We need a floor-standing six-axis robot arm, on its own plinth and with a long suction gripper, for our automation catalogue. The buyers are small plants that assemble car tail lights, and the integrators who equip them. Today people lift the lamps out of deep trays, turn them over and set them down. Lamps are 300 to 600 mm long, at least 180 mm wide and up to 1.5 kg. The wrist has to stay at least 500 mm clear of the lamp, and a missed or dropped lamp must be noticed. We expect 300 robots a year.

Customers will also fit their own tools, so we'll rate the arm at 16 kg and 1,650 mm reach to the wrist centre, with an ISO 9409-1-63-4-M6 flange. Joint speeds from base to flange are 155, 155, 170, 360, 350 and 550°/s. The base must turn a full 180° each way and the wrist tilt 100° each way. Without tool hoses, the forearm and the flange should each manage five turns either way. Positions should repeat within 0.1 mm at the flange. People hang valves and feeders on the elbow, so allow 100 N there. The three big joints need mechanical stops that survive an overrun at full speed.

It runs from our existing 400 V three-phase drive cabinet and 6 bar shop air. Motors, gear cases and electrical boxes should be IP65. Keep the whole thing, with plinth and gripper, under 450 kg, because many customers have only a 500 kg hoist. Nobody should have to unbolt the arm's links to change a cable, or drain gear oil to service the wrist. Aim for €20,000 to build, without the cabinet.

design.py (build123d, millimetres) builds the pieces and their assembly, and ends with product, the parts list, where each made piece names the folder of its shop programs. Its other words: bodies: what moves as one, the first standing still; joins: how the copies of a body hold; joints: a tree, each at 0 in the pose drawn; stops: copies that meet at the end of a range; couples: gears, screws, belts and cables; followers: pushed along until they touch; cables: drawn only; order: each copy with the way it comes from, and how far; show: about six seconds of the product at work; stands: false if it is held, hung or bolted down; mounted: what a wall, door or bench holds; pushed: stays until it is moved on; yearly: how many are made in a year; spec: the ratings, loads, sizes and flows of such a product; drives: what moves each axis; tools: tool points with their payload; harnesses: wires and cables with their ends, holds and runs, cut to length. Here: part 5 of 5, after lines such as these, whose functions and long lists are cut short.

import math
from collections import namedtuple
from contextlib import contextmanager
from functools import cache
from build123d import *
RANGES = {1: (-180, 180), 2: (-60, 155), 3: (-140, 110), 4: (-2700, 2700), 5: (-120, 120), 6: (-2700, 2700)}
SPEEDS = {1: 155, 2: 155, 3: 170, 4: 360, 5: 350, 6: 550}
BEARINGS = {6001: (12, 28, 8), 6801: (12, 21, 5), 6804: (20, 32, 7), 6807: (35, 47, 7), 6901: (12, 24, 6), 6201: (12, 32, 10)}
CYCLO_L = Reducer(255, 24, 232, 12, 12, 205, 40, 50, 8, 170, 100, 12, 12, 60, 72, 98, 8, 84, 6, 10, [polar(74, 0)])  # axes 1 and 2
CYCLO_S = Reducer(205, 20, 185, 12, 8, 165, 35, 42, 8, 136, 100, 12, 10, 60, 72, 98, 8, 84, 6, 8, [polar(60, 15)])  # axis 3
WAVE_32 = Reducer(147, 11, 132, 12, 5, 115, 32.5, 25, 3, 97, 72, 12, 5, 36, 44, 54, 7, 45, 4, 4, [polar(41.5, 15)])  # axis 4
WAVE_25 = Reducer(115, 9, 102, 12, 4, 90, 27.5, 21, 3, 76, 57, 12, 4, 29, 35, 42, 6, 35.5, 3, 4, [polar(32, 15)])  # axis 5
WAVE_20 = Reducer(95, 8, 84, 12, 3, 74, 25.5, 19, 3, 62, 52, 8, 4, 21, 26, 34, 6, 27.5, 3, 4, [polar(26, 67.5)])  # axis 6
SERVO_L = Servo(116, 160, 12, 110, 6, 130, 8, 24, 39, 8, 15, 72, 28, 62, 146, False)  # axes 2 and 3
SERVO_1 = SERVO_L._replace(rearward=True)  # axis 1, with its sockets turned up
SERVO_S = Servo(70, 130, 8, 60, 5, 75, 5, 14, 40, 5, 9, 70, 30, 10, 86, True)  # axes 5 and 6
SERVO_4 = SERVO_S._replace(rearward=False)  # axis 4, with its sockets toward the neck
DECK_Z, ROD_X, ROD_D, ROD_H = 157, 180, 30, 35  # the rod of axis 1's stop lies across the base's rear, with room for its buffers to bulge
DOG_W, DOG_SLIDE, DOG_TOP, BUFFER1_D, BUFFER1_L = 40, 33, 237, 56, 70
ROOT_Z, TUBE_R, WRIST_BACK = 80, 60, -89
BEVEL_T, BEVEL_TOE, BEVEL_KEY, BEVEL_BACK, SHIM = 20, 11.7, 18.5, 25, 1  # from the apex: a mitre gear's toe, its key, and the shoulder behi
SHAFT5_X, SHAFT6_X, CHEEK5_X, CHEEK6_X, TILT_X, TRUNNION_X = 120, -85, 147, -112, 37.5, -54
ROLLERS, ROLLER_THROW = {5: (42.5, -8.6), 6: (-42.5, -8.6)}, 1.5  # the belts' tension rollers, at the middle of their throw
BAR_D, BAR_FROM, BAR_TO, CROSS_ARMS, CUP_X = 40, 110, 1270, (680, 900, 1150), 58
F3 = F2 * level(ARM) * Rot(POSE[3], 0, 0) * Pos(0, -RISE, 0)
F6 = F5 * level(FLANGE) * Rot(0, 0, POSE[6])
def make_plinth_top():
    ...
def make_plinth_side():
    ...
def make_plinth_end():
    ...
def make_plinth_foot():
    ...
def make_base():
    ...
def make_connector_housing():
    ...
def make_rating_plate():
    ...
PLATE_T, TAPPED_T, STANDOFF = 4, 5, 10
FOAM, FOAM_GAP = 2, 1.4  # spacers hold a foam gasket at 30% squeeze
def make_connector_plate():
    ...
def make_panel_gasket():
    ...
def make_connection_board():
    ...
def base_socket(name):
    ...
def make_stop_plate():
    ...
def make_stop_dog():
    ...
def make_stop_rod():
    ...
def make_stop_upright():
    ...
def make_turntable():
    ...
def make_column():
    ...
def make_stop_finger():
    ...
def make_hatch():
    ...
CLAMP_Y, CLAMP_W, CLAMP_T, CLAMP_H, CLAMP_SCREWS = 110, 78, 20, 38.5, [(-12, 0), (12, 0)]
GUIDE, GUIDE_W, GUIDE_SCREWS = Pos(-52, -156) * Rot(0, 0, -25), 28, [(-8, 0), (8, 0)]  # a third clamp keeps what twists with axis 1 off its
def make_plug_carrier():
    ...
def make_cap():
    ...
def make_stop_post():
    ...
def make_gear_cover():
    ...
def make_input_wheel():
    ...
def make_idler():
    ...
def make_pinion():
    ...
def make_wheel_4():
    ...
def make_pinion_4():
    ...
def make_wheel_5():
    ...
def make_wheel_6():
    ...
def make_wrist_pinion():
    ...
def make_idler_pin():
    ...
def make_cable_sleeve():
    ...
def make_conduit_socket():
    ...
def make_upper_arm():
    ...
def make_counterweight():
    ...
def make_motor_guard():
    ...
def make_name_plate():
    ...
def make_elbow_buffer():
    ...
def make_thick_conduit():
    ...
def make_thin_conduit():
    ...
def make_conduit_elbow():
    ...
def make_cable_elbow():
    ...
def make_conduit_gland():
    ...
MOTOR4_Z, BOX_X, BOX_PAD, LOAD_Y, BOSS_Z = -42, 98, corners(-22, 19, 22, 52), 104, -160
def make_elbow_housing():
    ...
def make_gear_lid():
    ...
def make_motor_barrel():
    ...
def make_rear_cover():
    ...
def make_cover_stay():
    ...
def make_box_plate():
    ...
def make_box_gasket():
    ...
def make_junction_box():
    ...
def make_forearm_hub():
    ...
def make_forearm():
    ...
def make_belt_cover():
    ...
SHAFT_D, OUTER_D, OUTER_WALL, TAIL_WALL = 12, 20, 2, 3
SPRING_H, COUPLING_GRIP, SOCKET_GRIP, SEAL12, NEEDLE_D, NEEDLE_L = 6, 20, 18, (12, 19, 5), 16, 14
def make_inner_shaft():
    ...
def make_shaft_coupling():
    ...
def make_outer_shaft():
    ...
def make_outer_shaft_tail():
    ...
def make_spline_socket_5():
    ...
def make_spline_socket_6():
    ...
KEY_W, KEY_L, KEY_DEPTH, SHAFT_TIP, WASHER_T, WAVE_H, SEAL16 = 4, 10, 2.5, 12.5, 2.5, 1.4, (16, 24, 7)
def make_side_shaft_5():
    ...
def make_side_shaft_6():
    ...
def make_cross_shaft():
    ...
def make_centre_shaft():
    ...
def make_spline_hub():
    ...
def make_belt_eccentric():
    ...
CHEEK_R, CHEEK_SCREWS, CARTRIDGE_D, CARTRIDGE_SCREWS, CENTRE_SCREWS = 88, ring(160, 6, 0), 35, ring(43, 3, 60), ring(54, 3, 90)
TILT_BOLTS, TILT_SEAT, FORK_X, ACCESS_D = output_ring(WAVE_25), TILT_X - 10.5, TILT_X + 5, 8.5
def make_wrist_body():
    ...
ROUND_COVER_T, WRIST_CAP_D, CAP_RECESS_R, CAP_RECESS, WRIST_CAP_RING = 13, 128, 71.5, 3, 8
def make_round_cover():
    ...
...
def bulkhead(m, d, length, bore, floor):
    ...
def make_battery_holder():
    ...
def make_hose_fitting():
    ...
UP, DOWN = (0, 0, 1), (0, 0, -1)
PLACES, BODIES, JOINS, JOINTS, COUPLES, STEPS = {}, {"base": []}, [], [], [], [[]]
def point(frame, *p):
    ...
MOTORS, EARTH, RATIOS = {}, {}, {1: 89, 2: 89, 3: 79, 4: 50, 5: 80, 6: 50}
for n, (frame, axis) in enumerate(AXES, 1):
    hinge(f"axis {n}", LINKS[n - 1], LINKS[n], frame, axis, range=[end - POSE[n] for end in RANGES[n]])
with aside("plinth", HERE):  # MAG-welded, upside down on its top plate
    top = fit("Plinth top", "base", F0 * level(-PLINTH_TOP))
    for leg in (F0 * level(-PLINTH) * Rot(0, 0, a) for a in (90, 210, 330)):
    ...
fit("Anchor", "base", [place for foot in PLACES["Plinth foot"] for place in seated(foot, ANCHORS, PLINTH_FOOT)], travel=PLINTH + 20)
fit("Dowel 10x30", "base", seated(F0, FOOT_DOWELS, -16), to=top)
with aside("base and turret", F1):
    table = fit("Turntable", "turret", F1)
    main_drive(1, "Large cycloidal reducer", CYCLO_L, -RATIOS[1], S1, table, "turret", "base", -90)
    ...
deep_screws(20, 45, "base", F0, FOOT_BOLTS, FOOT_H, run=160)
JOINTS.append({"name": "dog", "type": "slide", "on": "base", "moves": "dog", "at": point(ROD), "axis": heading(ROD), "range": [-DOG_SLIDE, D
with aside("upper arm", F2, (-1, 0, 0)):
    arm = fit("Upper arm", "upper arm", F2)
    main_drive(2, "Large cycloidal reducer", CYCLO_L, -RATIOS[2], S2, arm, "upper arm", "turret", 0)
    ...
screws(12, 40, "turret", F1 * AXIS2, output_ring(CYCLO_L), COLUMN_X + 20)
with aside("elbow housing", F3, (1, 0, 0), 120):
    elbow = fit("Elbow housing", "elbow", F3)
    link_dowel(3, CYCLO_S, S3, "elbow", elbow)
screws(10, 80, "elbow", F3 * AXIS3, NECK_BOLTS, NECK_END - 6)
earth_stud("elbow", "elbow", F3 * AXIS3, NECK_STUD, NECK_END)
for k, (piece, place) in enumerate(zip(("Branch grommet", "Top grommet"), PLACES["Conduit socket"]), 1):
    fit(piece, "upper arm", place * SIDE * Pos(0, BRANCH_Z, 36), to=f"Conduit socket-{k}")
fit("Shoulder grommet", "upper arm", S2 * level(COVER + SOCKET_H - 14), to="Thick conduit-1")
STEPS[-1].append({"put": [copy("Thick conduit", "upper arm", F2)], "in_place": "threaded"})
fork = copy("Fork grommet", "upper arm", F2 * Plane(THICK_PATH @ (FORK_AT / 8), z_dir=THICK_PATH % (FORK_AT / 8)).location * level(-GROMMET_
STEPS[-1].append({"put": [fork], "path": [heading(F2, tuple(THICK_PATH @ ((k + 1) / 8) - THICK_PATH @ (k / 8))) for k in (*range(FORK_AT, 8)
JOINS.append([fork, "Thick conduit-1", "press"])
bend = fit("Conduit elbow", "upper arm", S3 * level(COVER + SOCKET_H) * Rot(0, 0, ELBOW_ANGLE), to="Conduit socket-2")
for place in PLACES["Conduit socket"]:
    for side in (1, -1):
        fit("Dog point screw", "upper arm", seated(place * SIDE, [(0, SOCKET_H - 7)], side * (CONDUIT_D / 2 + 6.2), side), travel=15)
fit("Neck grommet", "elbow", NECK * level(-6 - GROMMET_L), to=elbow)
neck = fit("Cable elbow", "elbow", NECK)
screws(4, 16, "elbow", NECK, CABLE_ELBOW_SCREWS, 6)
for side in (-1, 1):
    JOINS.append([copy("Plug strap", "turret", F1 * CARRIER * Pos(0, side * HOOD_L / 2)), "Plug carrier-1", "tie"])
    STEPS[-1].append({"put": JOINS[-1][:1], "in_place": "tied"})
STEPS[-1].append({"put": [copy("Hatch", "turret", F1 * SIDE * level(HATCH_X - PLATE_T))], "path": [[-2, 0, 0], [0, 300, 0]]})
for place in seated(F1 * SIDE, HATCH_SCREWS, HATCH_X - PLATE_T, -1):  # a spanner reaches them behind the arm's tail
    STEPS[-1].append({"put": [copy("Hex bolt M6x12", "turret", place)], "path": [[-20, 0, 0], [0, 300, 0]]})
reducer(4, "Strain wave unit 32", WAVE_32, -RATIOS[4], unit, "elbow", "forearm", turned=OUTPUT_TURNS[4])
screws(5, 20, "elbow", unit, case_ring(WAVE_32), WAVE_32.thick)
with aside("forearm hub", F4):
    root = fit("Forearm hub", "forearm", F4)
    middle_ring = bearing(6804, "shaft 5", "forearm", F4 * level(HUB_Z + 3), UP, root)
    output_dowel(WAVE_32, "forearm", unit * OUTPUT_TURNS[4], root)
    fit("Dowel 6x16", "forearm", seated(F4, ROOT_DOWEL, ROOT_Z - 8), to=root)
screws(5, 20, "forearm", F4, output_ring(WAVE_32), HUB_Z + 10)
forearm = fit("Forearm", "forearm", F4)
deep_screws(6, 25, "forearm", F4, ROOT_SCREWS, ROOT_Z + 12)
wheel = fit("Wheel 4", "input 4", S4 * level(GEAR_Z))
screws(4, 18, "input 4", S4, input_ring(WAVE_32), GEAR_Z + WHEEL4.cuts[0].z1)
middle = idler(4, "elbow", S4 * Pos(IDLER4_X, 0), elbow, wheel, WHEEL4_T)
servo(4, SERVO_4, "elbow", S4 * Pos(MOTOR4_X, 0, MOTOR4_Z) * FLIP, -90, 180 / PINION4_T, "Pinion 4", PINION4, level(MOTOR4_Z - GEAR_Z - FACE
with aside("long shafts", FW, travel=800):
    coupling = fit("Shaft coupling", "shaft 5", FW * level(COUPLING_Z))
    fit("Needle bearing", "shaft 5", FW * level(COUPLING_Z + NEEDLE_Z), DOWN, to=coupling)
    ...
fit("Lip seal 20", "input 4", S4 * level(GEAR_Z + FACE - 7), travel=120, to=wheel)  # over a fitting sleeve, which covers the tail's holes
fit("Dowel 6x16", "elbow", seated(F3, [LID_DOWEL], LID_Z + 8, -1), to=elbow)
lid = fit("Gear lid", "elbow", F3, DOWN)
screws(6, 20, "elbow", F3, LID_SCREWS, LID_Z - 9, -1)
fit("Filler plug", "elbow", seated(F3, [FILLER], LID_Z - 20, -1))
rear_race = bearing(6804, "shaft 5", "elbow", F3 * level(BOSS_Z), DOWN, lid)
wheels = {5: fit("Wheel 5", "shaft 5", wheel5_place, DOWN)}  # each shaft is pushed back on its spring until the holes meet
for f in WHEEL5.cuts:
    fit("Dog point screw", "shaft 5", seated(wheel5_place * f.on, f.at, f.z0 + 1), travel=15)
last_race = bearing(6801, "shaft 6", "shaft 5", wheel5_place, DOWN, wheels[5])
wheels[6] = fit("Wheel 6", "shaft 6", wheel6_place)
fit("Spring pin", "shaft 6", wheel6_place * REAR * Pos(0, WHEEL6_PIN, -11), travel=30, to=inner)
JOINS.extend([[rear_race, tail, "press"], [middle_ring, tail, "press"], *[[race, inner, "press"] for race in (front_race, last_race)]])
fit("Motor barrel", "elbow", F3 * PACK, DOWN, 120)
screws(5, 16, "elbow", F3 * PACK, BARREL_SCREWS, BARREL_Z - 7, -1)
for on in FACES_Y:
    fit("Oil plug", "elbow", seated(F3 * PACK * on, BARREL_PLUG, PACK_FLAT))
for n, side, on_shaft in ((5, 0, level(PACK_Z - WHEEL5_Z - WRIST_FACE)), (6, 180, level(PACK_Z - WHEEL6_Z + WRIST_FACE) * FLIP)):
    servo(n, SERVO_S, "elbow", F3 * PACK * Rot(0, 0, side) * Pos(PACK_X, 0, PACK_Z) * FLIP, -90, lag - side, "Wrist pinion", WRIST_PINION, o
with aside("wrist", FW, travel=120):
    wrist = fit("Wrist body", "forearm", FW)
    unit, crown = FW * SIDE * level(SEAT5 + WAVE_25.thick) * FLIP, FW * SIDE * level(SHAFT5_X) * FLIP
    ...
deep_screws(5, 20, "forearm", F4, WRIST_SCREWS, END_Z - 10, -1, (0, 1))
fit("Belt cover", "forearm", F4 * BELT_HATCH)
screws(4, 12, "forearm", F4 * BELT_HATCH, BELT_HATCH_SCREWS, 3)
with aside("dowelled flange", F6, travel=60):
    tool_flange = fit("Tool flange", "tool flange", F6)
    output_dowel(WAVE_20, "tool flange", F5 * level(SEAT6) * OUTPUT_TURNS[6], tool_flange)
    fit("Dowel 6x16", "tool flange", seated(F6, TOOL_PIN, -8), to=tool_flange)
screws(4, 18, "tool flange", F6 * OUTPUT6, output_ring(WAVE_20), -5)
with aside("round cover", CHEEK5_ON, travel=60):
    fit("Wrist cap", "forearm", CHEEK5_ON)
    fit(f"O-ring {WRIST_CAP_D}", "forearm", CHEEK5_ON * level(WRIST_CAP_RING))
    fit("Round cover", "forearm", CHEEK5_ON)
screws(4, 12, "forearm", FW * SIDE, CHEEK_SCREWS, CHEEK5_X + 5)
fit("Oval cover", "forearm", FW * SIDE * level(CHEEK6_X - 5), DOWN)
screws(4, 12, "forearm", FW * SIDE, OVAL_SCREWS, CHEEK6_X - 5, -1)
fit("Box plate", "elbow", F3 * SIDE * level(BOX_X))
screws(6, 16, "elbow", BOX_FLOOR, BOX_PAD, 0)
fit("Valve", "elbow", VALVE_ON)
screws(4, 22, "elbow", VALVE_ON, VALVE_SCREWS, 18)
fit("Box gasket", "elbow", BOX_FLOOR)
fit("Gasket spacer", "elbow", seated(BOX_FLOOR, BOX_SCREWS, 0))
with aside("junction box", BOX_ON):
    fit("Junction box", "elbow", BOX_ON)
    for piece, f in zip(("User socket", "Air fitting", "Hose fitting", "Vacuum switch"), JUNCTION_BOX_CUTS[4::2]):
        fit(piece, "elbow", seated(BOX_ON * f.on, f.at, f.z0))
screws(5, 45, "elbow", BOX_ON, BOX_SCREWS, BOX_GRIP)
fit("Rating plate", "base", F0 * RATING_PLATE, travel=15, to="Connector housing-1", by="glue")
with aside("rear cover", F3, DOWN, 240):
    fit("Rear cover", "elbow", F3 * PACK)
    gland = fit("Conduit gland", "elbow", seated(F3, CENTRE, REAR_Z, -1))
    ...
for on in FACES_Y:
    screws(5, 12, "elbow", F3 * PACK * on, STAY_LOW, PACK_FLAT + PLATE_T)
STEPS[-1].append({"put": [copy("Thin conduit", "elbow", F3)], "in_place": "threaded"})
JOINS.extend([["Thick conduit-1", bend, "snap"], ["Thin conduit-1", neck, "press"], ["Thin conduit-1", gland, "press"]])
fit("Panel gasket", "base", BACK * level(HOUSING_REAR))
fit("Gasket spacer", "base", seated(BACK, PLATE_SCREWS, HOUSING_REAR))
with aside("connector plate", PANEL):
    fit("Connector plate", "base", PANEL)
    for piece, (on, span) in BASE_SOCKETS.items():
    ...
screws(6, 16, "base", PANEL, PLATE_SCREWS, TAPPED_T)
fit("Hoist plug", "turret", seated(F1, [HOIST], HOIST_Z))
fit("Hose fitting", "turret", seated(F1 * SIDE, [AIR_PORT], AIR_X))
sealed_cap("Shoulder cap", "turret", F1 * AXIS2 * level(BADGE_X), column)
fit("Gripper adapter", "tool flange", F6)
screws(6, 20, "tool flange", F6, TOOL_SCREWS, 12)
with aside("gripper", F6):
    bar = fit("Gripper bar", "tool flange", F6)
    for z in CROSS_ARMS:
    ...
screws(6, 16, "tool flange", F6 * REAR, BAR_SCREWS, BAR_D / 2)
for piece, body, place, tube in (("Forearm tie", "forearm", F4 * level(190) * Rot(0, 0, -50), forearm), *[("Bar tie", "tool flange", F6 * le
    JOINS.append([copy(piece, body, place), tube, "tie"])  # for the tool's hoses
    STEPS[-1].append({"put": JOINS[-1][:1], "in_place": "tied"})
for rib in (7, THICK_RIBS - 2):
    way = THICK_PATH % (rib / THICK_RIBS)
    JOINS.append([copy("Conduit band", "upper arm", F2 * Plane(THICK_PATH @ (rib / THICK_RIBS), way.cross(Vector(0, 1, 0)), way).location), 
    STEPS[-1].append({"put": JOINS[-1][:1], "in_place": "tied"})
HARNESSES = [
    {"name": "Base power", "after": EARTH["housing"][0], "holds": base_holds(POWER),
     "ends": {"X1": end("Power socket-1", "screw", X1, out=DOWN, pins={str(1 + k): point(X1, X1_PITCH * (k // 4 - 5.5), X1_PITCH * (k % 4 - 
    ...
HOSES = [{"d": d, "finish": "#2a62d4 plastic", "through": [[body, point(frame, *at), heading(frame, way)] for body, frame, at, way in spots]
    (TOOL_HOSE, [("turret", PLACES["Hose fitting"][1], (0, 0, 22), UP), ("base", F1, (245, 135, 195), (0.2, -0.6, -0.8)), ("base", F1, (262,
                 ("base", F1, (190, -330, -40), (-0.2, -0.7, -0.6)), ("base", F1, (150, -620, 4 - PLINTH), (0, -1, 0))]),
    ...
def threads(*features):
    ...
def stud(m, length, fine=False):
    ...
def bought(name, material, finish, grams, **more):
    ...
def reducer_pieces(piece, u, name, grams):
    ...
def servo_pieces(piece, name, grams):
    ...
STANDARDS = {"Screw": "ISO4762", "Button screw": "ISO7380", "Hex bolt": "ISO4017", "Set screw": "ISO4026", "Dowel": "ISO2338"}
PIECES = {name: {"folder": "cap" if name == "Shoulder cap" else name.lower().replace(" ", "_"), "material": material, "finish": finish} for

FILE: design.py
for name in PLACES:
    kind, _, size = name.rpartition(" ")
    if kind in STANDARDS:
        PIECES[name] = {"bought": f"{STANDARDS[kind]} {size}"}
    elif kind == "O-ring":
        PIECES[name] = bought(f"O-ring {int(size) - 1.6 * cord(int(size)):.0f} x {cord(int(size))}, FKM", "rubber FKM", "black rubber", 3)
    elif kind.startswith("Bearing"):
        PIECES[name] = bought("ball bearing 6807-2RS, 35 x 47 x 7", "bearing steel", "bright steel", 14) if "6807" in kind else {"bought": kind.upper()}
PIECES |= {
    **reducer_pieces("Large cycloidal reducer", CYCLO_L, "hollow cycloidal reducer 255, 89 to 1, 1500 N m, sealed, with two angular-contact main bearings", (12500, 6500, 1200)),
    **reducer_pieces("Small cycloidal reducer", CYCLO_S, "hollow cycloidal reducer 205, 79 to 1, 600 N m, sealed, with two angular-contact main bearings", (7000, 3000, 1000)),
    **reducer_pieces("Strain wave unit 32", WAVE_32, "strain wave reducer, hollow unit 32, 50 to 1, 76 N m, bore 36, with crossed roller bearing", (2900, 900, 380)),
    **reducer_pieces("Strain wave unit 25", WAVE_25, "strain wave reducer, hollow unit 25, 80 to 1, 63 N m, bore 29, with crossed roller bearing", (1430, 420, 200)),
    **reducer_pieces("Strain wave unit 20", WAVE_20, "strain wave reducer, hollow unit 20, high-torque version, 50 to 1, 33 N m, bore 21, with crossed roller bearing", (950, 280, 110)),
    **servo_pieces("Turret servo", "2.5 kW, 8 N m, 24 N m peak, 4000 rpm, sockets to the rear", (6800, 1700)),
    **servo_pieces("Main servo", "2.5 kW, 8 N m, 24 N m peak, 4000 rpm, sockets to the side", (6800, 1700)),
    **servo_pieces("Elbow servo", "0.6 kW, 1.9 N m, 5.7 N m peak, 5000 rpm, sockets to the side", (1900, 450)),
    **servo_pieces("Wrist servo", "0.6 kW, 1.9 N m, 5.7 N m peak, 5000 rpm, sockets to the rear", (1900, 450)),
    "Mitre gear": bought("mitre gear, module 1.5, 20 teeth, hardened and lapped, bore 12 with keyway 4", "alloy steel", "bright steel", 30),
    "Pulley": bought("timing pulley HTD 5M, 24 teeth, 9 mm belt, bore 12 with keyway 4", "aluminium", "aluminium", 30),
    "Centre pulley": bought("timing pulley HTD 5M, 24 teeth, 9 mm belt, bore 20", "aluminium", "aluminium", 42, threads=threads(*CENTRE_PULLEY_SCREWS)),
    "Belt 5": bought("timing belt round-tooth 5 mm, 9 wide, endless, 375 long, 75 teeth", "rubber", "black rubber", 11, flexible=True),
    "Belt 6": bought("timing belt round-tooth 5 mm, 9 wide, endless, 310 long, 62 teeth", "rubber", "black rubber", 9, flexible=True),
    **{f"Lip seal {bore}": bought(f"rotary shaft seal {bore} x {d} x {w}, type A, FKM", "rubber FKM", "#5a3a2a rubber", grams)
       for bore, d, w, grams in ((55, 68, 8, 18), (35, 47, 7, 11), (20, 30, 7, 6), (*SEAL16, 4), (*SEAL12, 2))},
    "Key": bought("parallel key DIN 6885 A, 4 x 4 x 10", "steel", "bright steel", 1.2),
    "Spring pin": bought("spring pin ISO 8752, 3 x 22", "spring steel", "blackened steel", 0.8),
    "End washer": bought("shaft end washer 4.3 x 15 x 2.5", "steel", "blackened steel", 3),
    "Shim": bought("shim ring 12.1 x 14.5 x 1, from a graded set", "steel", "bright steel", 0.4),
    **{f"Shaft spacer {length}": bought(f"ground spacer sleeve 12.1 x 14.5 x {length}", "steel", "bright steel", round(0.4 * length, 1)) for length in (6, 13, 19, 32)},
    **{f"Wave washer {BEARINGS[number][1]}": bought(f"wave spring washer for bearing {number}, {size} x 0.3, 40 N", "spring steel", "bright steel", grams, flexible=True)
       for number, size, grams in ((6001, "27.6 x 23", 0.4), (6901, "23.6 x 20", 0.3), (6801, "20.6 x 17.5", 0.2))},
    "Wave spring 12": bought("multi-turn wave spring with flat ends, 12.2 x 14.8, free length 12, 50 N at 6", "spring steel", "bright steel", 1),
    "Wave spring 20": bought("multi-turn wave spring with flat ends, 20.3 x 23.6, free length 12, 100 N at 6", "spring steel", "bright steel", 2),
    "Needle bearing": bought("drawn cup needle bearing HK1214-2RS, 12 x 16 x 14, sealed and greased for life", "bearing steel", "bright steel", 10),
    **{f"Roller spacer {length}": bought(f"spacer sleeve 6.4 x 15 x {length}", "steel", "zinc steel", grams) for length, grams in ((12, 14), (25, 28))},
    "Spacer ring": bought("spacer ring 20 x 23.6 x 3.8", "steel", "bright steel", 4),
    "Board spacer": bought("spacer sleeve 3.2 x 6 x 10", "brass", "nickel", 1.7),
    "Battery holder": bought("panel battery holder M16 x 1.5 with screw cap and leads, IP65, with primary cell ER26500, 3.6 V 8.5 Ah", "PA6", "black plastic", 80, threads=stud(16, 8, fine=True)),
    "Oil plug": bought("screw plug M10 with sealing collar", "steel", "zinc steel", 10, threads=stud(10, 10)),
    "Flush plug": bought("headless screw plug M10 with sealant", "steel", "zinc steel", 4, threads=stud(10, 8)),
    "Hoist plug": bought("screw plug M16 with collar, which guards a lifting thread", "PA6", "black plastic", 10, threads=stud(16, 12)),
    "Anchor": bought("bonded floor anchor M16 with washer and nut", "steel", "blackened steel", 105),
    "Port plug": bought("pneumatic blanking screw M10 with sealing ring", "brass", "nickel", 7, threads=stud(10, 6)),
    "Filler plug": bought("screw plug M24 x 1.5 with sealing collar", "steel", "#6b6f78 paint", 85, threads=stud(24, 14, fine=True)),
    "Shoulder buffer": bought("polyurethane buffer cap 28 x 30 for pin 20", "TPU", "black rubber", 12),
    "Stop pin": bought("dowel pin 20 x 100 with air flat, hardened and ground, oversize 0.04", "alloy steel", "bright steel", 245),
    "Buffer sleeve": bought("flanged compression sleeve 8.4 x 12 x 10", "steel", "zinc steel", 6),
    "Turret buffer": bought("polyurethane tube buffer 56 x 70 for rod 30, 95 Shore A", "TPU", "black rubber", 150),
    "Dog point screw": bought("set screw with dog point ISO 4028, M4 x 8", "alloy steel", "blackened steel", 0.5, threads=stud(4, 6)),
    "Sealing cap": bought("rubber-coated sealing cap 20 x 4", "rubber NBR", "black rubber", 3),
    "Blanking plug": bought("ribbed rubber plug 7.5 x 8", "rubber NBR", "black rubber", 0.5),
    "Access plug": bought("ribbed rubber plug 8.5 x 8", "rubber NBR", "black rubber", 0.6),
    "Gasket spacer": bought("spacer washer 6.4 x 9 x 1.4", "steel", "zinc steel", 0.4),
    **{piece: bought(f"cable tie 4.8 x {length}", "PA6", "white plastic", grams, flexible=True) for piece, length, grams in (("Forearm tie", 500, 3), ("Bar tie", 200, 1))},
    "Conduit band": bought("cable tie 9 x 300", "PA6", "black plastic", 5, flexible=True),
    "Elbow buffer": bought("polyurethane buffer pad 58 x 62 x 20, 95 Shore A, two counterbores", "TPU", "#dba10e plastic", 80),
    "Cable gland": bought("split EMC cable gland M25 x 1.5 with screen spring and sealing ring, for 9 to 13, IP67", "zinc", "nickel", 60, threads=stud(25, 8, fine=True)),
    "Bonded seal": bought("bonded seal 8.7 x 14 x 1, steel and NBR", "steel", "zinc steel", 0.6),
    "Plug strap": bought("hook-and-loop cable tie 12 x 480", "PA6", "black plastic", 6, flexible=True),
    **{f"{name} grommet": bought(f"split cable clamp grommet {g.d}, {len(g.bores)} bores", "rubber NBR", "black rubber", grams) for (name, g), grams in zip(GROMMETS.items(), (48, 48, 34, 9, 12, 12))},
    "Cable clamp": bought("two-part cable clamp with three rubber-lined bores and brass inserts M6", "PA6", "black plastic", 45, threads=threads(CLAMP_THREADS)),
    "Guide clamp": bought("stacking cable clamp with two rubber-lined bores and brass inserts M6", "PA6", "black plastic", 28, threads=threads(GUIDE_THREADS)),
    "Power socket": bought("heavy-duty connector 24 B, bulkhead housing with gasket and 46-pole crimp insert of series EE, 500 V 16 A, 6 kV impulse", "aluminium", "grey paint", 270),
    "Signal socket": bought("heavy-duty connector 10 B, bulkhead housing with gasket and 42-pole crimp insert, 250 V 10 A", "aluminium", "grey paint", 150),
    "Thick conduit": bought("corrugated conduit 78, flexible polyurethane", "TPU", "black rubber", 650),
    "Thin conduit": bought("corrugated conduit 42, flexible polyurethane", "TPU", "black rubber", 380),
    "Conduit elbow": bought("conduit elbow 90 degrees for conduit 78", "PA6", "#8c8fa0 plastic", 330),
    "Conduit gland": bought("conduit gland M36 for conduit 42", "PA6", "black plastic", 60, threads=stud(36, 8, fine=True)),
    "Valve": bought("solenoid valve 2/2, normally open, 24 V 2 W, 6 bar", "aluminium", "aluminium", 90),
    "User socket": bought("M12 panel socket, 4 pins, thread M16 x 1.5", "brass", "nickel", 18, threads=stud(16, 6, fine=True)),
    "Air fitting": bought("push-in bulkhead fitting M10 for hose 6", "PBT", "#1f55c4 plastic", 8, threads=stud(10, 6)),
    "Hose fitting": bought("push-in bulkhead fitting M10, for hose 8 outside and 6 inside", "PBT", "#1f55c4 plastic", 9, threads=stud(10, 6)),
    "Sense fitting": bought("push-in fitting M10 for hose 4", "PBT", "#1f55c4 plastic", 6, threads=stud(10, 6)),
    "Vacuum switch": bought("vacuum sensor 24 V, PNP output, bulkhead M10, push-in for hose 4, with leads", "brass", "nickel", 20, threads=stud(10, 6)),
    "Flow valve": bought("vacuum flow valve M10, which shuts when its cup is open", "aluminium", "aluminium", 9, threads=stud(10, 8) + threads(FLOW_VALVE_THREAD)),
    "Cup nipple": bought("extension nipple M10, 16 long, bore 4", "aluminium", "aluminium", 8, threads=stud(10, 8) + threads(FLOW_VALVE_THREAD)),
    "Suction cup": bought("bellows suction cup 40 on spring plunger M10", "aluminium", "#2a2a2c plastic", 40, threads=stud(10, 10)),
    "Earth stud": bought("earth stud M5 x 6 with captive serrated lock washer", "steel", "zinc steel", 4, threads=stud(5, 5)),
    "Ejector": bought("vacuum ejector with silencer, 6 bar, spigot for tube 36", "aluminium", "aluminium", 120, threads=threads(EJECTOR_THREAD))}

if __name__ == "__main__":
    def copies(piece, shape):
        return [place * shape for place in PLACES[piece]]

    assembly = Compound(children=[
        *copies("Plinth top", make_plinth_top()),  # Plinth top
        *copies("Plinth side", make_plinth_side()),  # Plinth side
        *copies("Plinth end", make_plinth_end()),  # Plinth end
        *copies("Plinth foot", make_plinth_foot()),  # Plinth foot
        *copies("Dowel 10x30", dowel(10, 30)),  # Dowel 10x30
        *copies("Turntable", make_turntable()),  # Turntable
        *copies("Large cycloidal reducer case", reducer_case(CYCLO_L)),  # Large cycloidal reducer case
        *copies("Large cycloidal reducer output", reducer_output_flange(CYCLO_L)),  # Large cycloidal reducer output
        *copies("Large cycloidal reducer input", reducer_input(CYCLO_L)),  # Large cycloidal reducer input
        *copies("O-ring 205", o_ring(205)),  # O-ring 205
        *copies("Screw M12x50", cap_screw(12, 50)),  # Screw M12x50
        *copies("Screw M12x40", cap_screw(12, 40)),  # Screw M12x40
        *copies("Flush plug", set_screw(10, 8)),  # Flush plug
        *copies("Input wheel", make_input_wheel()),  # Input wheel
        *copies("Screw M6x18", cap_screw(6, 18)),  # Screw M6x18
        *copies("Lip seal 55", lip_seal(55, 68, 8)),  # Lip seal 55
        *copies("Idler pin", make_idler_pin()),  # Idler pin
        *copies("Idler", make_idler()),  # Idler
        *copies("Bearing 6804 inner", bearing_ring(6804, outer=False)),  # Bearing 6804 inner
        *copies("Bearing 6804 outer", bearing_ring(6804, outer=True)),  # Bearing 6804 outer
        *copies("Spacer ring", bush(20.1, 23.6, 3.8)),  # Spacer ring
        *copies("Dowel 6x16", dowel(6, 16)),  # Dowel 6x16
        *copies("Gear cover", make_gear_cover()),  # Gear cover
        *copies("Screw M6x20", cap_screw(6, 20)),  # Screw M6x20
        *copies("Oil plug", screw_plug(10, 10, 14)),  # Oil plug
        *copies("Sealing cap", stopper(20, 4)),  # Sealing cap
        *copies("Earth stud", make_earth_stud()),  # Earth stud
        *copies("Cable sleeve", make_cable_sleeve()),  # Cable sleeve
        *copies("Turret servo", servo_stator(SERVO_1)),  # Turret servo
        *copies("Turret servo rotor", servo_rotor(SERVO_1)),  # Turret servo rotor
        *copies("O-ring 110", o_ring(110)),  # O-ring 110
        *copies("Pinion", make_pinion()),  # Pinion
        *copies("Set screw M6x6", set_screw(6, 6)),  # Set screw M6x6
        *copies("Screw M8x20", cap_screw(8, 20)),  # Screw M8x20
        *copies("Column", make_column()),  # Column
        *copies("Screw M10x25", cap_screw(10, 25)),  # Screw M10x25
        *copies("Dowel 16x40", dowel(16, 40)),  # Dowel 16x40
        *copies("Stop finger", make_stop_finger()),  # Stop finger
        *copies("Base", make_base()),  # Base
        *copies("Stop plate", make_stop_plate()),  # Stop plate
        *copies("Stop post", make_stop_post()),  # Stop post
        *copies("Stop dog", make_stop_dog()),  # Stop dog
        *copies("Stop rod", make_stop_rod()),  # Stop rod
        *copies("Turret buffer", bush(ROD_D - 1, BUFFER1_D, BUFFER1_L)),  # Turret buffer
        *copies("Stop upright", make_stop_upright()),  # Stop upright
        *copies("Screw M12x65", cap_screw(12, 65)),  # Screw M12x65
        *copies("Screw M10x70", cap_screw(10, 70)),  # Screw M10x70
        *copies("Screw M20x45", cap_screw(20, 45)),  # Screw M20x45
        *copies("Cable clamp", cable_clamp(CLAMP_W, CLAMP_THREADS, CLAMP_BORES)),  # Cable clamp
        *copies("Guide clamp", cable_clamp(GUIDE_W, GUIDE_THREADS, GUIDE_BORES)),  # Guide clamp
        *copies("Plug carrier", make_plug_carrier()),  # Plug carrier
        *copies("Plug strap", make_plug_strap()),  # Plug strap
        *copies("Upper arm", make_upper_arm()),  # Upper arm
        *copies("Main servo", servo_stator(SERVO_L)),  # Main servo
        *copies("Main servo rotor", servo_rotor(SERVO_L)),  # Main servo rotor
        *copies("Small cycloidal reducer case", reducer_case(CYCLO_S)),  # Small cycloidal reducer case
        *copies("Small cycloidal reducer output", reducer_output_flange(CYCLO_S)),  # Small cycloidal reducer output
        *copies("Small cycloidal reducer input", reducer_input(CYCLO_S)),  # Small cycloidal reducer input
        *copies("O-ring 165", o_ring(165)),  # O-ring 165
        *copies("Dowel 8x24", dowel(8, 24)),  # Dowel 8x24
        *copies("Screw M8x40", cap_screw(8, 40)),  # Screw M8x40
        *copies("Conduit socket", make_conduit_socket()),  # Conduit socket
        *copies("Screw M6x16", cap_screw(6, 16)),  # Screw M6x16
        *copies("Branch grommet", make_grommet("Branch")),  # Branch grommet
        *copies("Top grommet", make_grommet("Top")),  # Top grommet
        *copies("Stop pin", dowel(20.04, 100)),  # Stop pin
        *copies("Shoulder buffer", make_shoulder_buffer()),  # Shoulder buffer
        *copies("Elbow buffer", make_elbow_buffer()),  # Elbow buffer
        *copies("Buffer sleeve", make_buffer_sleeve()),  # Buffer sleeve
        *copies("Name plate", make_name_plate()),  # Name plate
        *copies("Button screw M4x10", make_button_screw()),  # Button screw M4x10
        *copies("Counterweight", make_counterweight()),  # Counterweight
        *copies("Motor guard", make_motor_guard()),  # Motor guard
        *copies("Screw M12x35", cap_screw(12, 35)),  # Screw M12x35
        *copies("Elbow housing", make_elbow_housing()),  # Elbow housing
        *copies("Screw M10x80", cap_screw(10, 80)),  # Screw M10x80
        *copies("Strain wave unit 32 case", reducer_case(WAVE_32)),  # Strain wave unit 32 case
        *copies("Strain wave unit 32 output", reducer_output_flange(WAVE_32)),  # Strain wave unit 32 output
        *copies("Strain wave unit 32 input", reducer_input(WAVE_32)),  # Strain wave unit 32 input
        *copies("O-ring 115", o_ring(115)),  # O-ring 115
        *copies("Screw M5x20", cap_screw(5, 20)),  # Screw M5x20
        *copies("Dowel 4x12", dowel(4, 12)),  # Dowel 4x12
        *copies("Dowel 4x10", dowel(4, 10)),  # Dowel 4x10
        *copies("Forearm hub", make_forearm_hub()),  # Forearm hub
        *copies("Forearm", make_forearm()),  # Forearm
        *copies("Screw M6x25", cap_screw(6, 25)),  # Screw M6x25
        *copies("Wheel 4", make_wheel_4()),  # Wheel 4
        *copies("Screw M4x18", cap_screw(4, 18)),  # Screw M4x18
        *copies("Lip seal 20", lip_seal(20, 30, 7)),  # Lip seal 20
        *copies("Elbow servo", servo_stator(SERVO_4)),  # Elbow servo
        *copies("Elbow servo rotor", servo_rotor(SERVO_4)),  # Elbow servo rotor
        *copies("O-ring 60", o_ring(60)),  # O-ring 60
        *copies("Pinion 4", make_pinion_4()),  # Pinion 4
        *copies("Set screw M4x5", set_screw(4, 5)),  # Set screw M4x5
        *copies("Screw M5x16", cap_screw(5, 16)),  # Screw M5x16
        *copies("Gear lid", make_gear_lid()),  # Gear lid
        *copies("Filler plug", screw_plug(24, 14, 46)),  # Filler plug
        *copies("Wrist body", make_wrist_body()),  # Wrist body
        *copies("Tilting housing", make_tilting_housing()),  # Tilting housing
        *copies("Bearing 6807 inner", bearing_ring(6807, outer=False)),  # Bearing 6807 inner
        *copies("Bearing 6807 outer", bearing_ring(6807, outer=True)),  # Bearing 6807 outer
        *copies("Strain wave unit 20 case", reducer_case(WAVE_20)),  # Strain wave unit 20 case
        *copies("Strain wave unit 20 output", reducer_output_flange(WAVE_20)),  # Strain wave unit 20 output
        *copies("Strain wave unit 20 input", reducer_input(WAVE_20)),  # Strain wave unit 20 input
        *copies("O-ring 74", o_ring(74)),  # O-ring 74
        *copies("Input stub 6", make_input_stub_6()),  # Input stub 6
        *copies("Screw M3x8", cap_screw(3, 8)),  # Screw M3x8
        *copies("Mitre gear", make_mitre_gear()),  # Mitre gear
        *copies("Key", make_key()),  # Key
        *copies("Shim", bush(12.1, 14.5, SHIM)),  # Shim
        *copies("End washer", bush(4.3, 15, WASHER_T)),  # End washer
        *copies("Screw M3x14", cap_screw(3, 14)),  # Screw M3x14
        *copies("Strain wave unit 25 case", reducer_case(WAVE_25)),  # Strain wave unit 25 case
        *copies("Strain wave unit 25 output", reducer_output_flange(WAVE_25)),  # Strain wave unit 25 output
        *copies("Strain wave unit 25 input", reducer_input(WAVE_25)),  # Strain wave unit 25 input
        *copies("O-ring 90", o_ring(90)),  # O-ring 90
        *copies("Input stub 5", make_input_stub_5()),  # Input stub 5
        *copies("Screw M4x16", cap_screw(4, 16)),  # Screw M4x16
        *copies("Lip seal 35", lip_seal(35, 47, 7)),  # Lip seal 35
        *copies("Access plug", stopper(ACCESS_D, 8)),  # Access plug
        *copies("Blanking plug", stopper(7.5, 8)),  # Blanking plug
        *copies("Trunnion", make_trunnion()),  # Trunnion
        *copies("Bearing 6901 inner", bearing_ring(6901, outer=False)),  # Bearing 6901 inner
        *copies("Bearing 6901 outer", bearing_ring(6901, outer=True)),  # Bearing 6901 outer
        *copies("Cross shaft", make_cross_shaft()),  # Cross shaft
        *copies("Screw M4x12", cap_screw(4, 12)),  # Screw M4x12
        *copies("Side cartridge", make_side_cartridge()),  # Side cartridge
        *copies("O-ring 35", o_ring(CARTRIDGE_D)),  # O-ring 35
        *copies("Lip seal 16", lip_seal(*SEAL16)),  # Lip seal 16
        *copies("Bearing 6001 inner", bearing_ring(6001, outer=False)),  # Bearing 6001 inner
        *copies("Bearing 6001 outer", bearing_ring(6001, outer=True)),  # Bearing 6001 outer
        *copies("Wave washer 28", wave_washer(23, 27.6)),  # Wave washer 28
        *copies("Wave washer 24", wave_washer(20, 23.6)),  # Wave washer 24
        *copies("Wave washer 21", wave_washer(17.5, 20.6)),  # Wave washer 21
        *copies("Shaft spacer 6", bush(12.1, 14.5, 6)),  # Shaft spacer 6
        *copies("Shaft spacer 13", bush(12.1, 14.5, 13)),  # Shaft spacer 13
        *copies("Shaft spacer 19", bush(12.1, 14.5, 19)),  # Shaft spacer 19
        *copies("Shaft spacer 32", bush(12.1, 14.5, 32)),  # Shaft spacer 32
        *copies("Centre cartridge", make_centre_cartridge()),  # Centre cartridge
        *copies("Centre shaft", make_centre_shaft()),  # Centre shaft
        *copies("Spline hub", make_spline_hub()),  # Spline hub
        *copies("Side shaft 5", make_side_shaft_5()),  # Side shaft 5
        *copies("Pulley", make_pulley()),  # Pulley
        *copies("Side shaft 6", make_side_shaft_6()),  # Side shaft 6
        *copies("Inner shaft", make_inner_shaft()),  # Inner shaft
        *copies("Centre pulley", make_centre_pulley()),  # Centre pulley
        *copies("Bearing 6801 inner", bearing_ring(6801, outer=False)),  # Bearing 6801 inner
        *copies("Bearing 6801 outer", bearing_ring(6801, outer=True)),  # Bearing 6801 outer
        *copies("Outer shaft", make_outer_shaft()),  # Outer shaft
        *copies("Dog point screw", make_dog_point_screw()),  # Dog point screw
        *copies("Shaft coupling", make_shaft_coupling()),  # Shaft coupling
        *copies("Needle bearing", bush(SHAFT_D + 0.04, NEEDLE_D, NEEDLE_L)),  # Needle bearing
        *copies("Outer shaft tail", make_outer_shaft_tail()),  # Outer shaft tail
        *copies("Lip seal 12", lip_seal(*SEAL12)),  # Lip seal 12
        *copies("Spline socket 5", make_spline_socket_5()),  # Spline socket 5
        *copies("Spline socket 6", make_spline_socket_6()),  # Spline socket 6
        *copies("Wave spring 12", bush(12.2, 14.8, SPRING_H)),  # Wave spring 12
        *copies("Wave spring 20", bush(20.3, 23.6, SPRING_H)),  # Wave spring 20
        *copies("Belt 6", timing_belt(SHAFT6_X, 0, ROLLERS[6])),  # Belt 6
        *copies("Belt 5", timing_belt(0, SHAFT5_X, ROLLERS[5])),  # Belt 5
        *copies("Roller spacer 12", bush(6.4, 15, 12)),  # Roller spacer 12
        *copies("Roller spacer 25", bush(6.4, 15, 25)),  # Roller spacer 25
        *copies("Belt eccentric", make_belt_eccentric()),  # Belt eccentric
        *copies("Bearing 6201 inner", bearing_ring(6201, outer=False)),  # Bearing 6201 inner
        *copies("Bearing 6201 outer", bearing_ring(6201, outer=True)),  # Bearing 6201 outer
        *copies("Hex bolt M6x40", hex_bolt(40)),  # Hex bolt M6x40
        *copies("Hex bolt M6x55", hex_bolt(55)),  # Hex bolt M6x55
        *copies("Belt cover", make_belt_cover()),  # Belt cover
        *copies("Wheel 5", make_wheel_5()),  # Wheel 5
        *copies("Wheel 6", make_wheel_6()),  # Wheel 6
        *copies("Spring pin", bush(1.8, 3, 22)),  # Spring pin
        *copies("Motor barrel", make_motor_barrel()),  # Motor barrel
        *copies("Wrist servo", servo_stator(SERVO_S)),  # Wrist servo
        *copies("Wrist servo rotor", servo_rotor(SERVO_S)),  # Wrist servo rotor
        *copies("Wrist pinion", make_wrist_pinion()),  # Wrist pinion
        *copies("Tool flange", make_tool_flange()),  # Tool flange
        *copies("Wrist cap", make_wrist_cap()),  # Wrist cap
        *copies("O-ring 128", o_ring(WRIST_CAP_D)),  # O-ring 128
        *copies("Round cover", make_round_cover()),  # Round cover
        *copies("Oval cover", make_oval_cover()),  # Oval cover
        *copies("Box plate", make_box_plate()),  # Box plate
        *copies("Valve", make_valve()),  # Valve
        *copies("Screw M4x22", cap_screw(4, 22)),  # Screw M4x22
        *copies("Box gasket", make_box_gasket()),  # Box gasket
        *copies("Gasket spacer", bush(6.4, 9, FOAM_GAP)),  # Gasket spacer
        *copies("Junction box", make_junction_box()),  # Junction box
        *copies("User socket", bulkhead(16, 12, 16, 8, 6)),  # User socket
        *copies("Air fitting", bulkhead(10, 12, 22, 6, -6)),  # Air fitting
        *copies("Hose fitting", make_hose_fitting()),  # Hose fitting
        *copies("Vacuum switch", bulkhead(10, 13, 26, SENSE_HOSE, 14)),  # Vacuum switch
        *copies("Screw M5x45", cap_screw(5, 45)),  # Screw M5x45
        *copies("Connector housing", make_connector_housing()),  # Connector housing
        *copies("Bonded seal", bush(8.7, 14, 1)),  # Bonded seal
        *copies("Screw M8x25", cap_screw(8, 25)),  # Screw M8x25
        *copies("Cable gland", make_cable_gland()),  # Cable gland
        *copies("Rating plate", make_rating_plate()),  # Rating plate
        *copies("Neck grommet", make_grommet("Neck")),  # Neck grommet
        *copies("Cable elbow", make_cable_elbow()),  # Cable elbow
        *copies("Thick conduit", make_thick_conduit()),  # Thick conduit
        *copies("Shoulder grommet", make_grommet("Shoulder")),  # Shoulder grommet
        *copies("Fork grommet", make_grommet("Fork")),  # Fork grommet
        *copies("Conduit elbow", make_conduit_elbow()),  # Conduit elbow
        *copies("Rear cover", make_rear_cover()),  # Rear cover
        *copies("Conduit gland", make_conduit_gland()),  # Conduit gland
        *copies("Rear grommet", make_grommet("Rear")),  # Rear grommet
        *copies("Cover stay", make_cover_stay()),  # Cover stay
        *copies("Screw M5x12", cap_screw(5, 12)),  # Screw M5x12
        *copies("Thin conduit", make_thin_conduit()),  # Thin conduit
        *copies("Panel gasket", make_panel_gasket()),  # Panel gasket
        *copies("Connector plate", make_connector_plate()),  # Connector plate
        *copies("Power socket", base_socket("Power socket")),  # Power socket
        *copies("Signal socket", base_socket("Signal socket")),  # Signal socket
        *copies("Screw M4x10", cap_screw(4, 10)),  # Screw M4x10
        *copies("Battery holder", make_battery_holder()),  # Battery holder
        *copies("Board spacer", bush(3.2, 6, STANDOFF)),  # Board spacer
        *copies("Connection board", make_connection_board()),  # Connection board
        *copies("Screw M3x16", cap_screw(3, 16)),  # Screw M3x16
        *copies("Hatch", make_hatch()),  # Hatch
        *copies("Hex bolt M6x12", hex_bolt(12)),  # Hex bolt M6x12
        *copies("Screw M6x12", cap_screw(6, 12)),  # Screw M6x12
        *copies("Shoulder cap", make_cap()),  # Shoulder cap
        *copies("O-ring 122", o_ring(122)),  # O-ring 122
        *copies("Hoist plug", make_hoist_plug()),  # Hoist plug
        *copies("Anchor", make_anchor()),  # Anchor
        *copies("Gripper adapter", make_gripper_adapter()),  # Gripper adapter
        *copies("Gripper bar", make_gripper_bar()),  # Gripper bar
        *copies("Cross arm", make_cross_arm()),  # Cross arm
        *copies("Port plug", screw_plug(10, 6, 14)),  # Port plug
        *copies("Sense fitting", bulkhead(10, 10, 18, SENSE_HOSE, -6)),  # Sense fitting
        *copies("Flow valve", make_flow_valve()),  # Flow valve
        *copies("Cup nipple", make_flow_valve()),  # Cup nipple
        *copies("Suction cup", make_suction_cup()),  # Suction cup
        *copies("Ejector", make_ejector()),  # Ejector
        *copies("Forearm tie", hose_tie(TUBE_R)),  # Forearm tie
        *copies("Bar tie", hose_tie(BAR_D / 2)),  # Bar tie
        *copies("Conduit band", make_conduit_band()),  # Conduit band
    ])

product = {
    "name": "Six-axis industrial robot, 16 kg, 1650 mm",
    "yearly": 300,
    "pieces": PIECES,
    "bodies": BODIES,
    "joins": JOINS,
    "joints": JOINTS,
    "couples": COUPLES,
    "stops": [{"joint": "dog", "at": at, "between": ["Stop dog-1", f"Turret buffer-{k}"]} for k, at in ((1, -DOG_SLIDE), (2, DOG_SLIDE))],
    "followers": [{"joint": "dog", "between": ["Stop dog-1", "Turntable-1"], "pushed": True}],
    # Motor 6 turns with axis 4 as well as with axis 5
    "drives": [{"joint": f"axis {n}", "by": list(MOTORS[n][:2]), "rated": rated, "peak": peak, "speed": SPEEDS[n], "brake": True, **({"with": f"axis {n - 1}"} if n > 4 else {})}
               for n, (rated, peak) in enumerate([(1000, 1800), (1000, 2500), (600, 1200), (76, 216), (63, 137), (33, 73)], 1)],
    "tools": [{"on": "Tool flange-1", "at": point(F6), "payload_kg": 16}],
    "harnesses": HARNESSES,
    "cables": HOSES,
    "order": STEPS[0],
    "stands": False,  # six M16 anchors hold it to the floor, inside the cell's fence
    "mounted": [f"{piece}-{k + 1}" for piece in ("Plinth foot", "Anchor") for k in range(len(PLACES[piece]))],
    "show": [{"move": {"axis 2": 8, "axis 3": 5}, "seconds": 0.8},
             {"move": {"axis 1": -15, "axis 2": -25, "axis 3": 5, "axis 4": -38, "axis 6": 30}, "seconds": 1.2},
             {"move": {"axis 1": -110, "axis 2": 10, "axis 3": 45, "axis 5": -125, "axis 6": 210}, "seconds": 1.6},
             {"move": {"axis 2": 18, "axis 3": 58, "axis 4": 50, "axis 5": -80}, "seconds": 1},
             {"move": {f"axis {n}": 0 for n in RANGES}, "seconds": 1.6}],
    "spec": {"grams": 335000 + 50000,
             "volts": 400, "ip": 65,  # of motors, gear cases and boxes; the column and the rear cover are open to the air
             "flows": [{"of": "air", "bar": 0, "in": point(PLACES["Suction cup"][0], 0, 0, 24), "out": point(PLACES["Air fitting"][1], 0, 0, 18), "bore": 3}],
             "loads": [*[{"joint": f"axis {n}", "newton_metres": moment} for n, moment in ((4, 41), (5, 41), (6, 23))],
                       {"on": "Elbow housing-1", "newtons": 100, "way": DOWN, "at": point(F3, 0, -LOAD_Y, 18)}]},
}
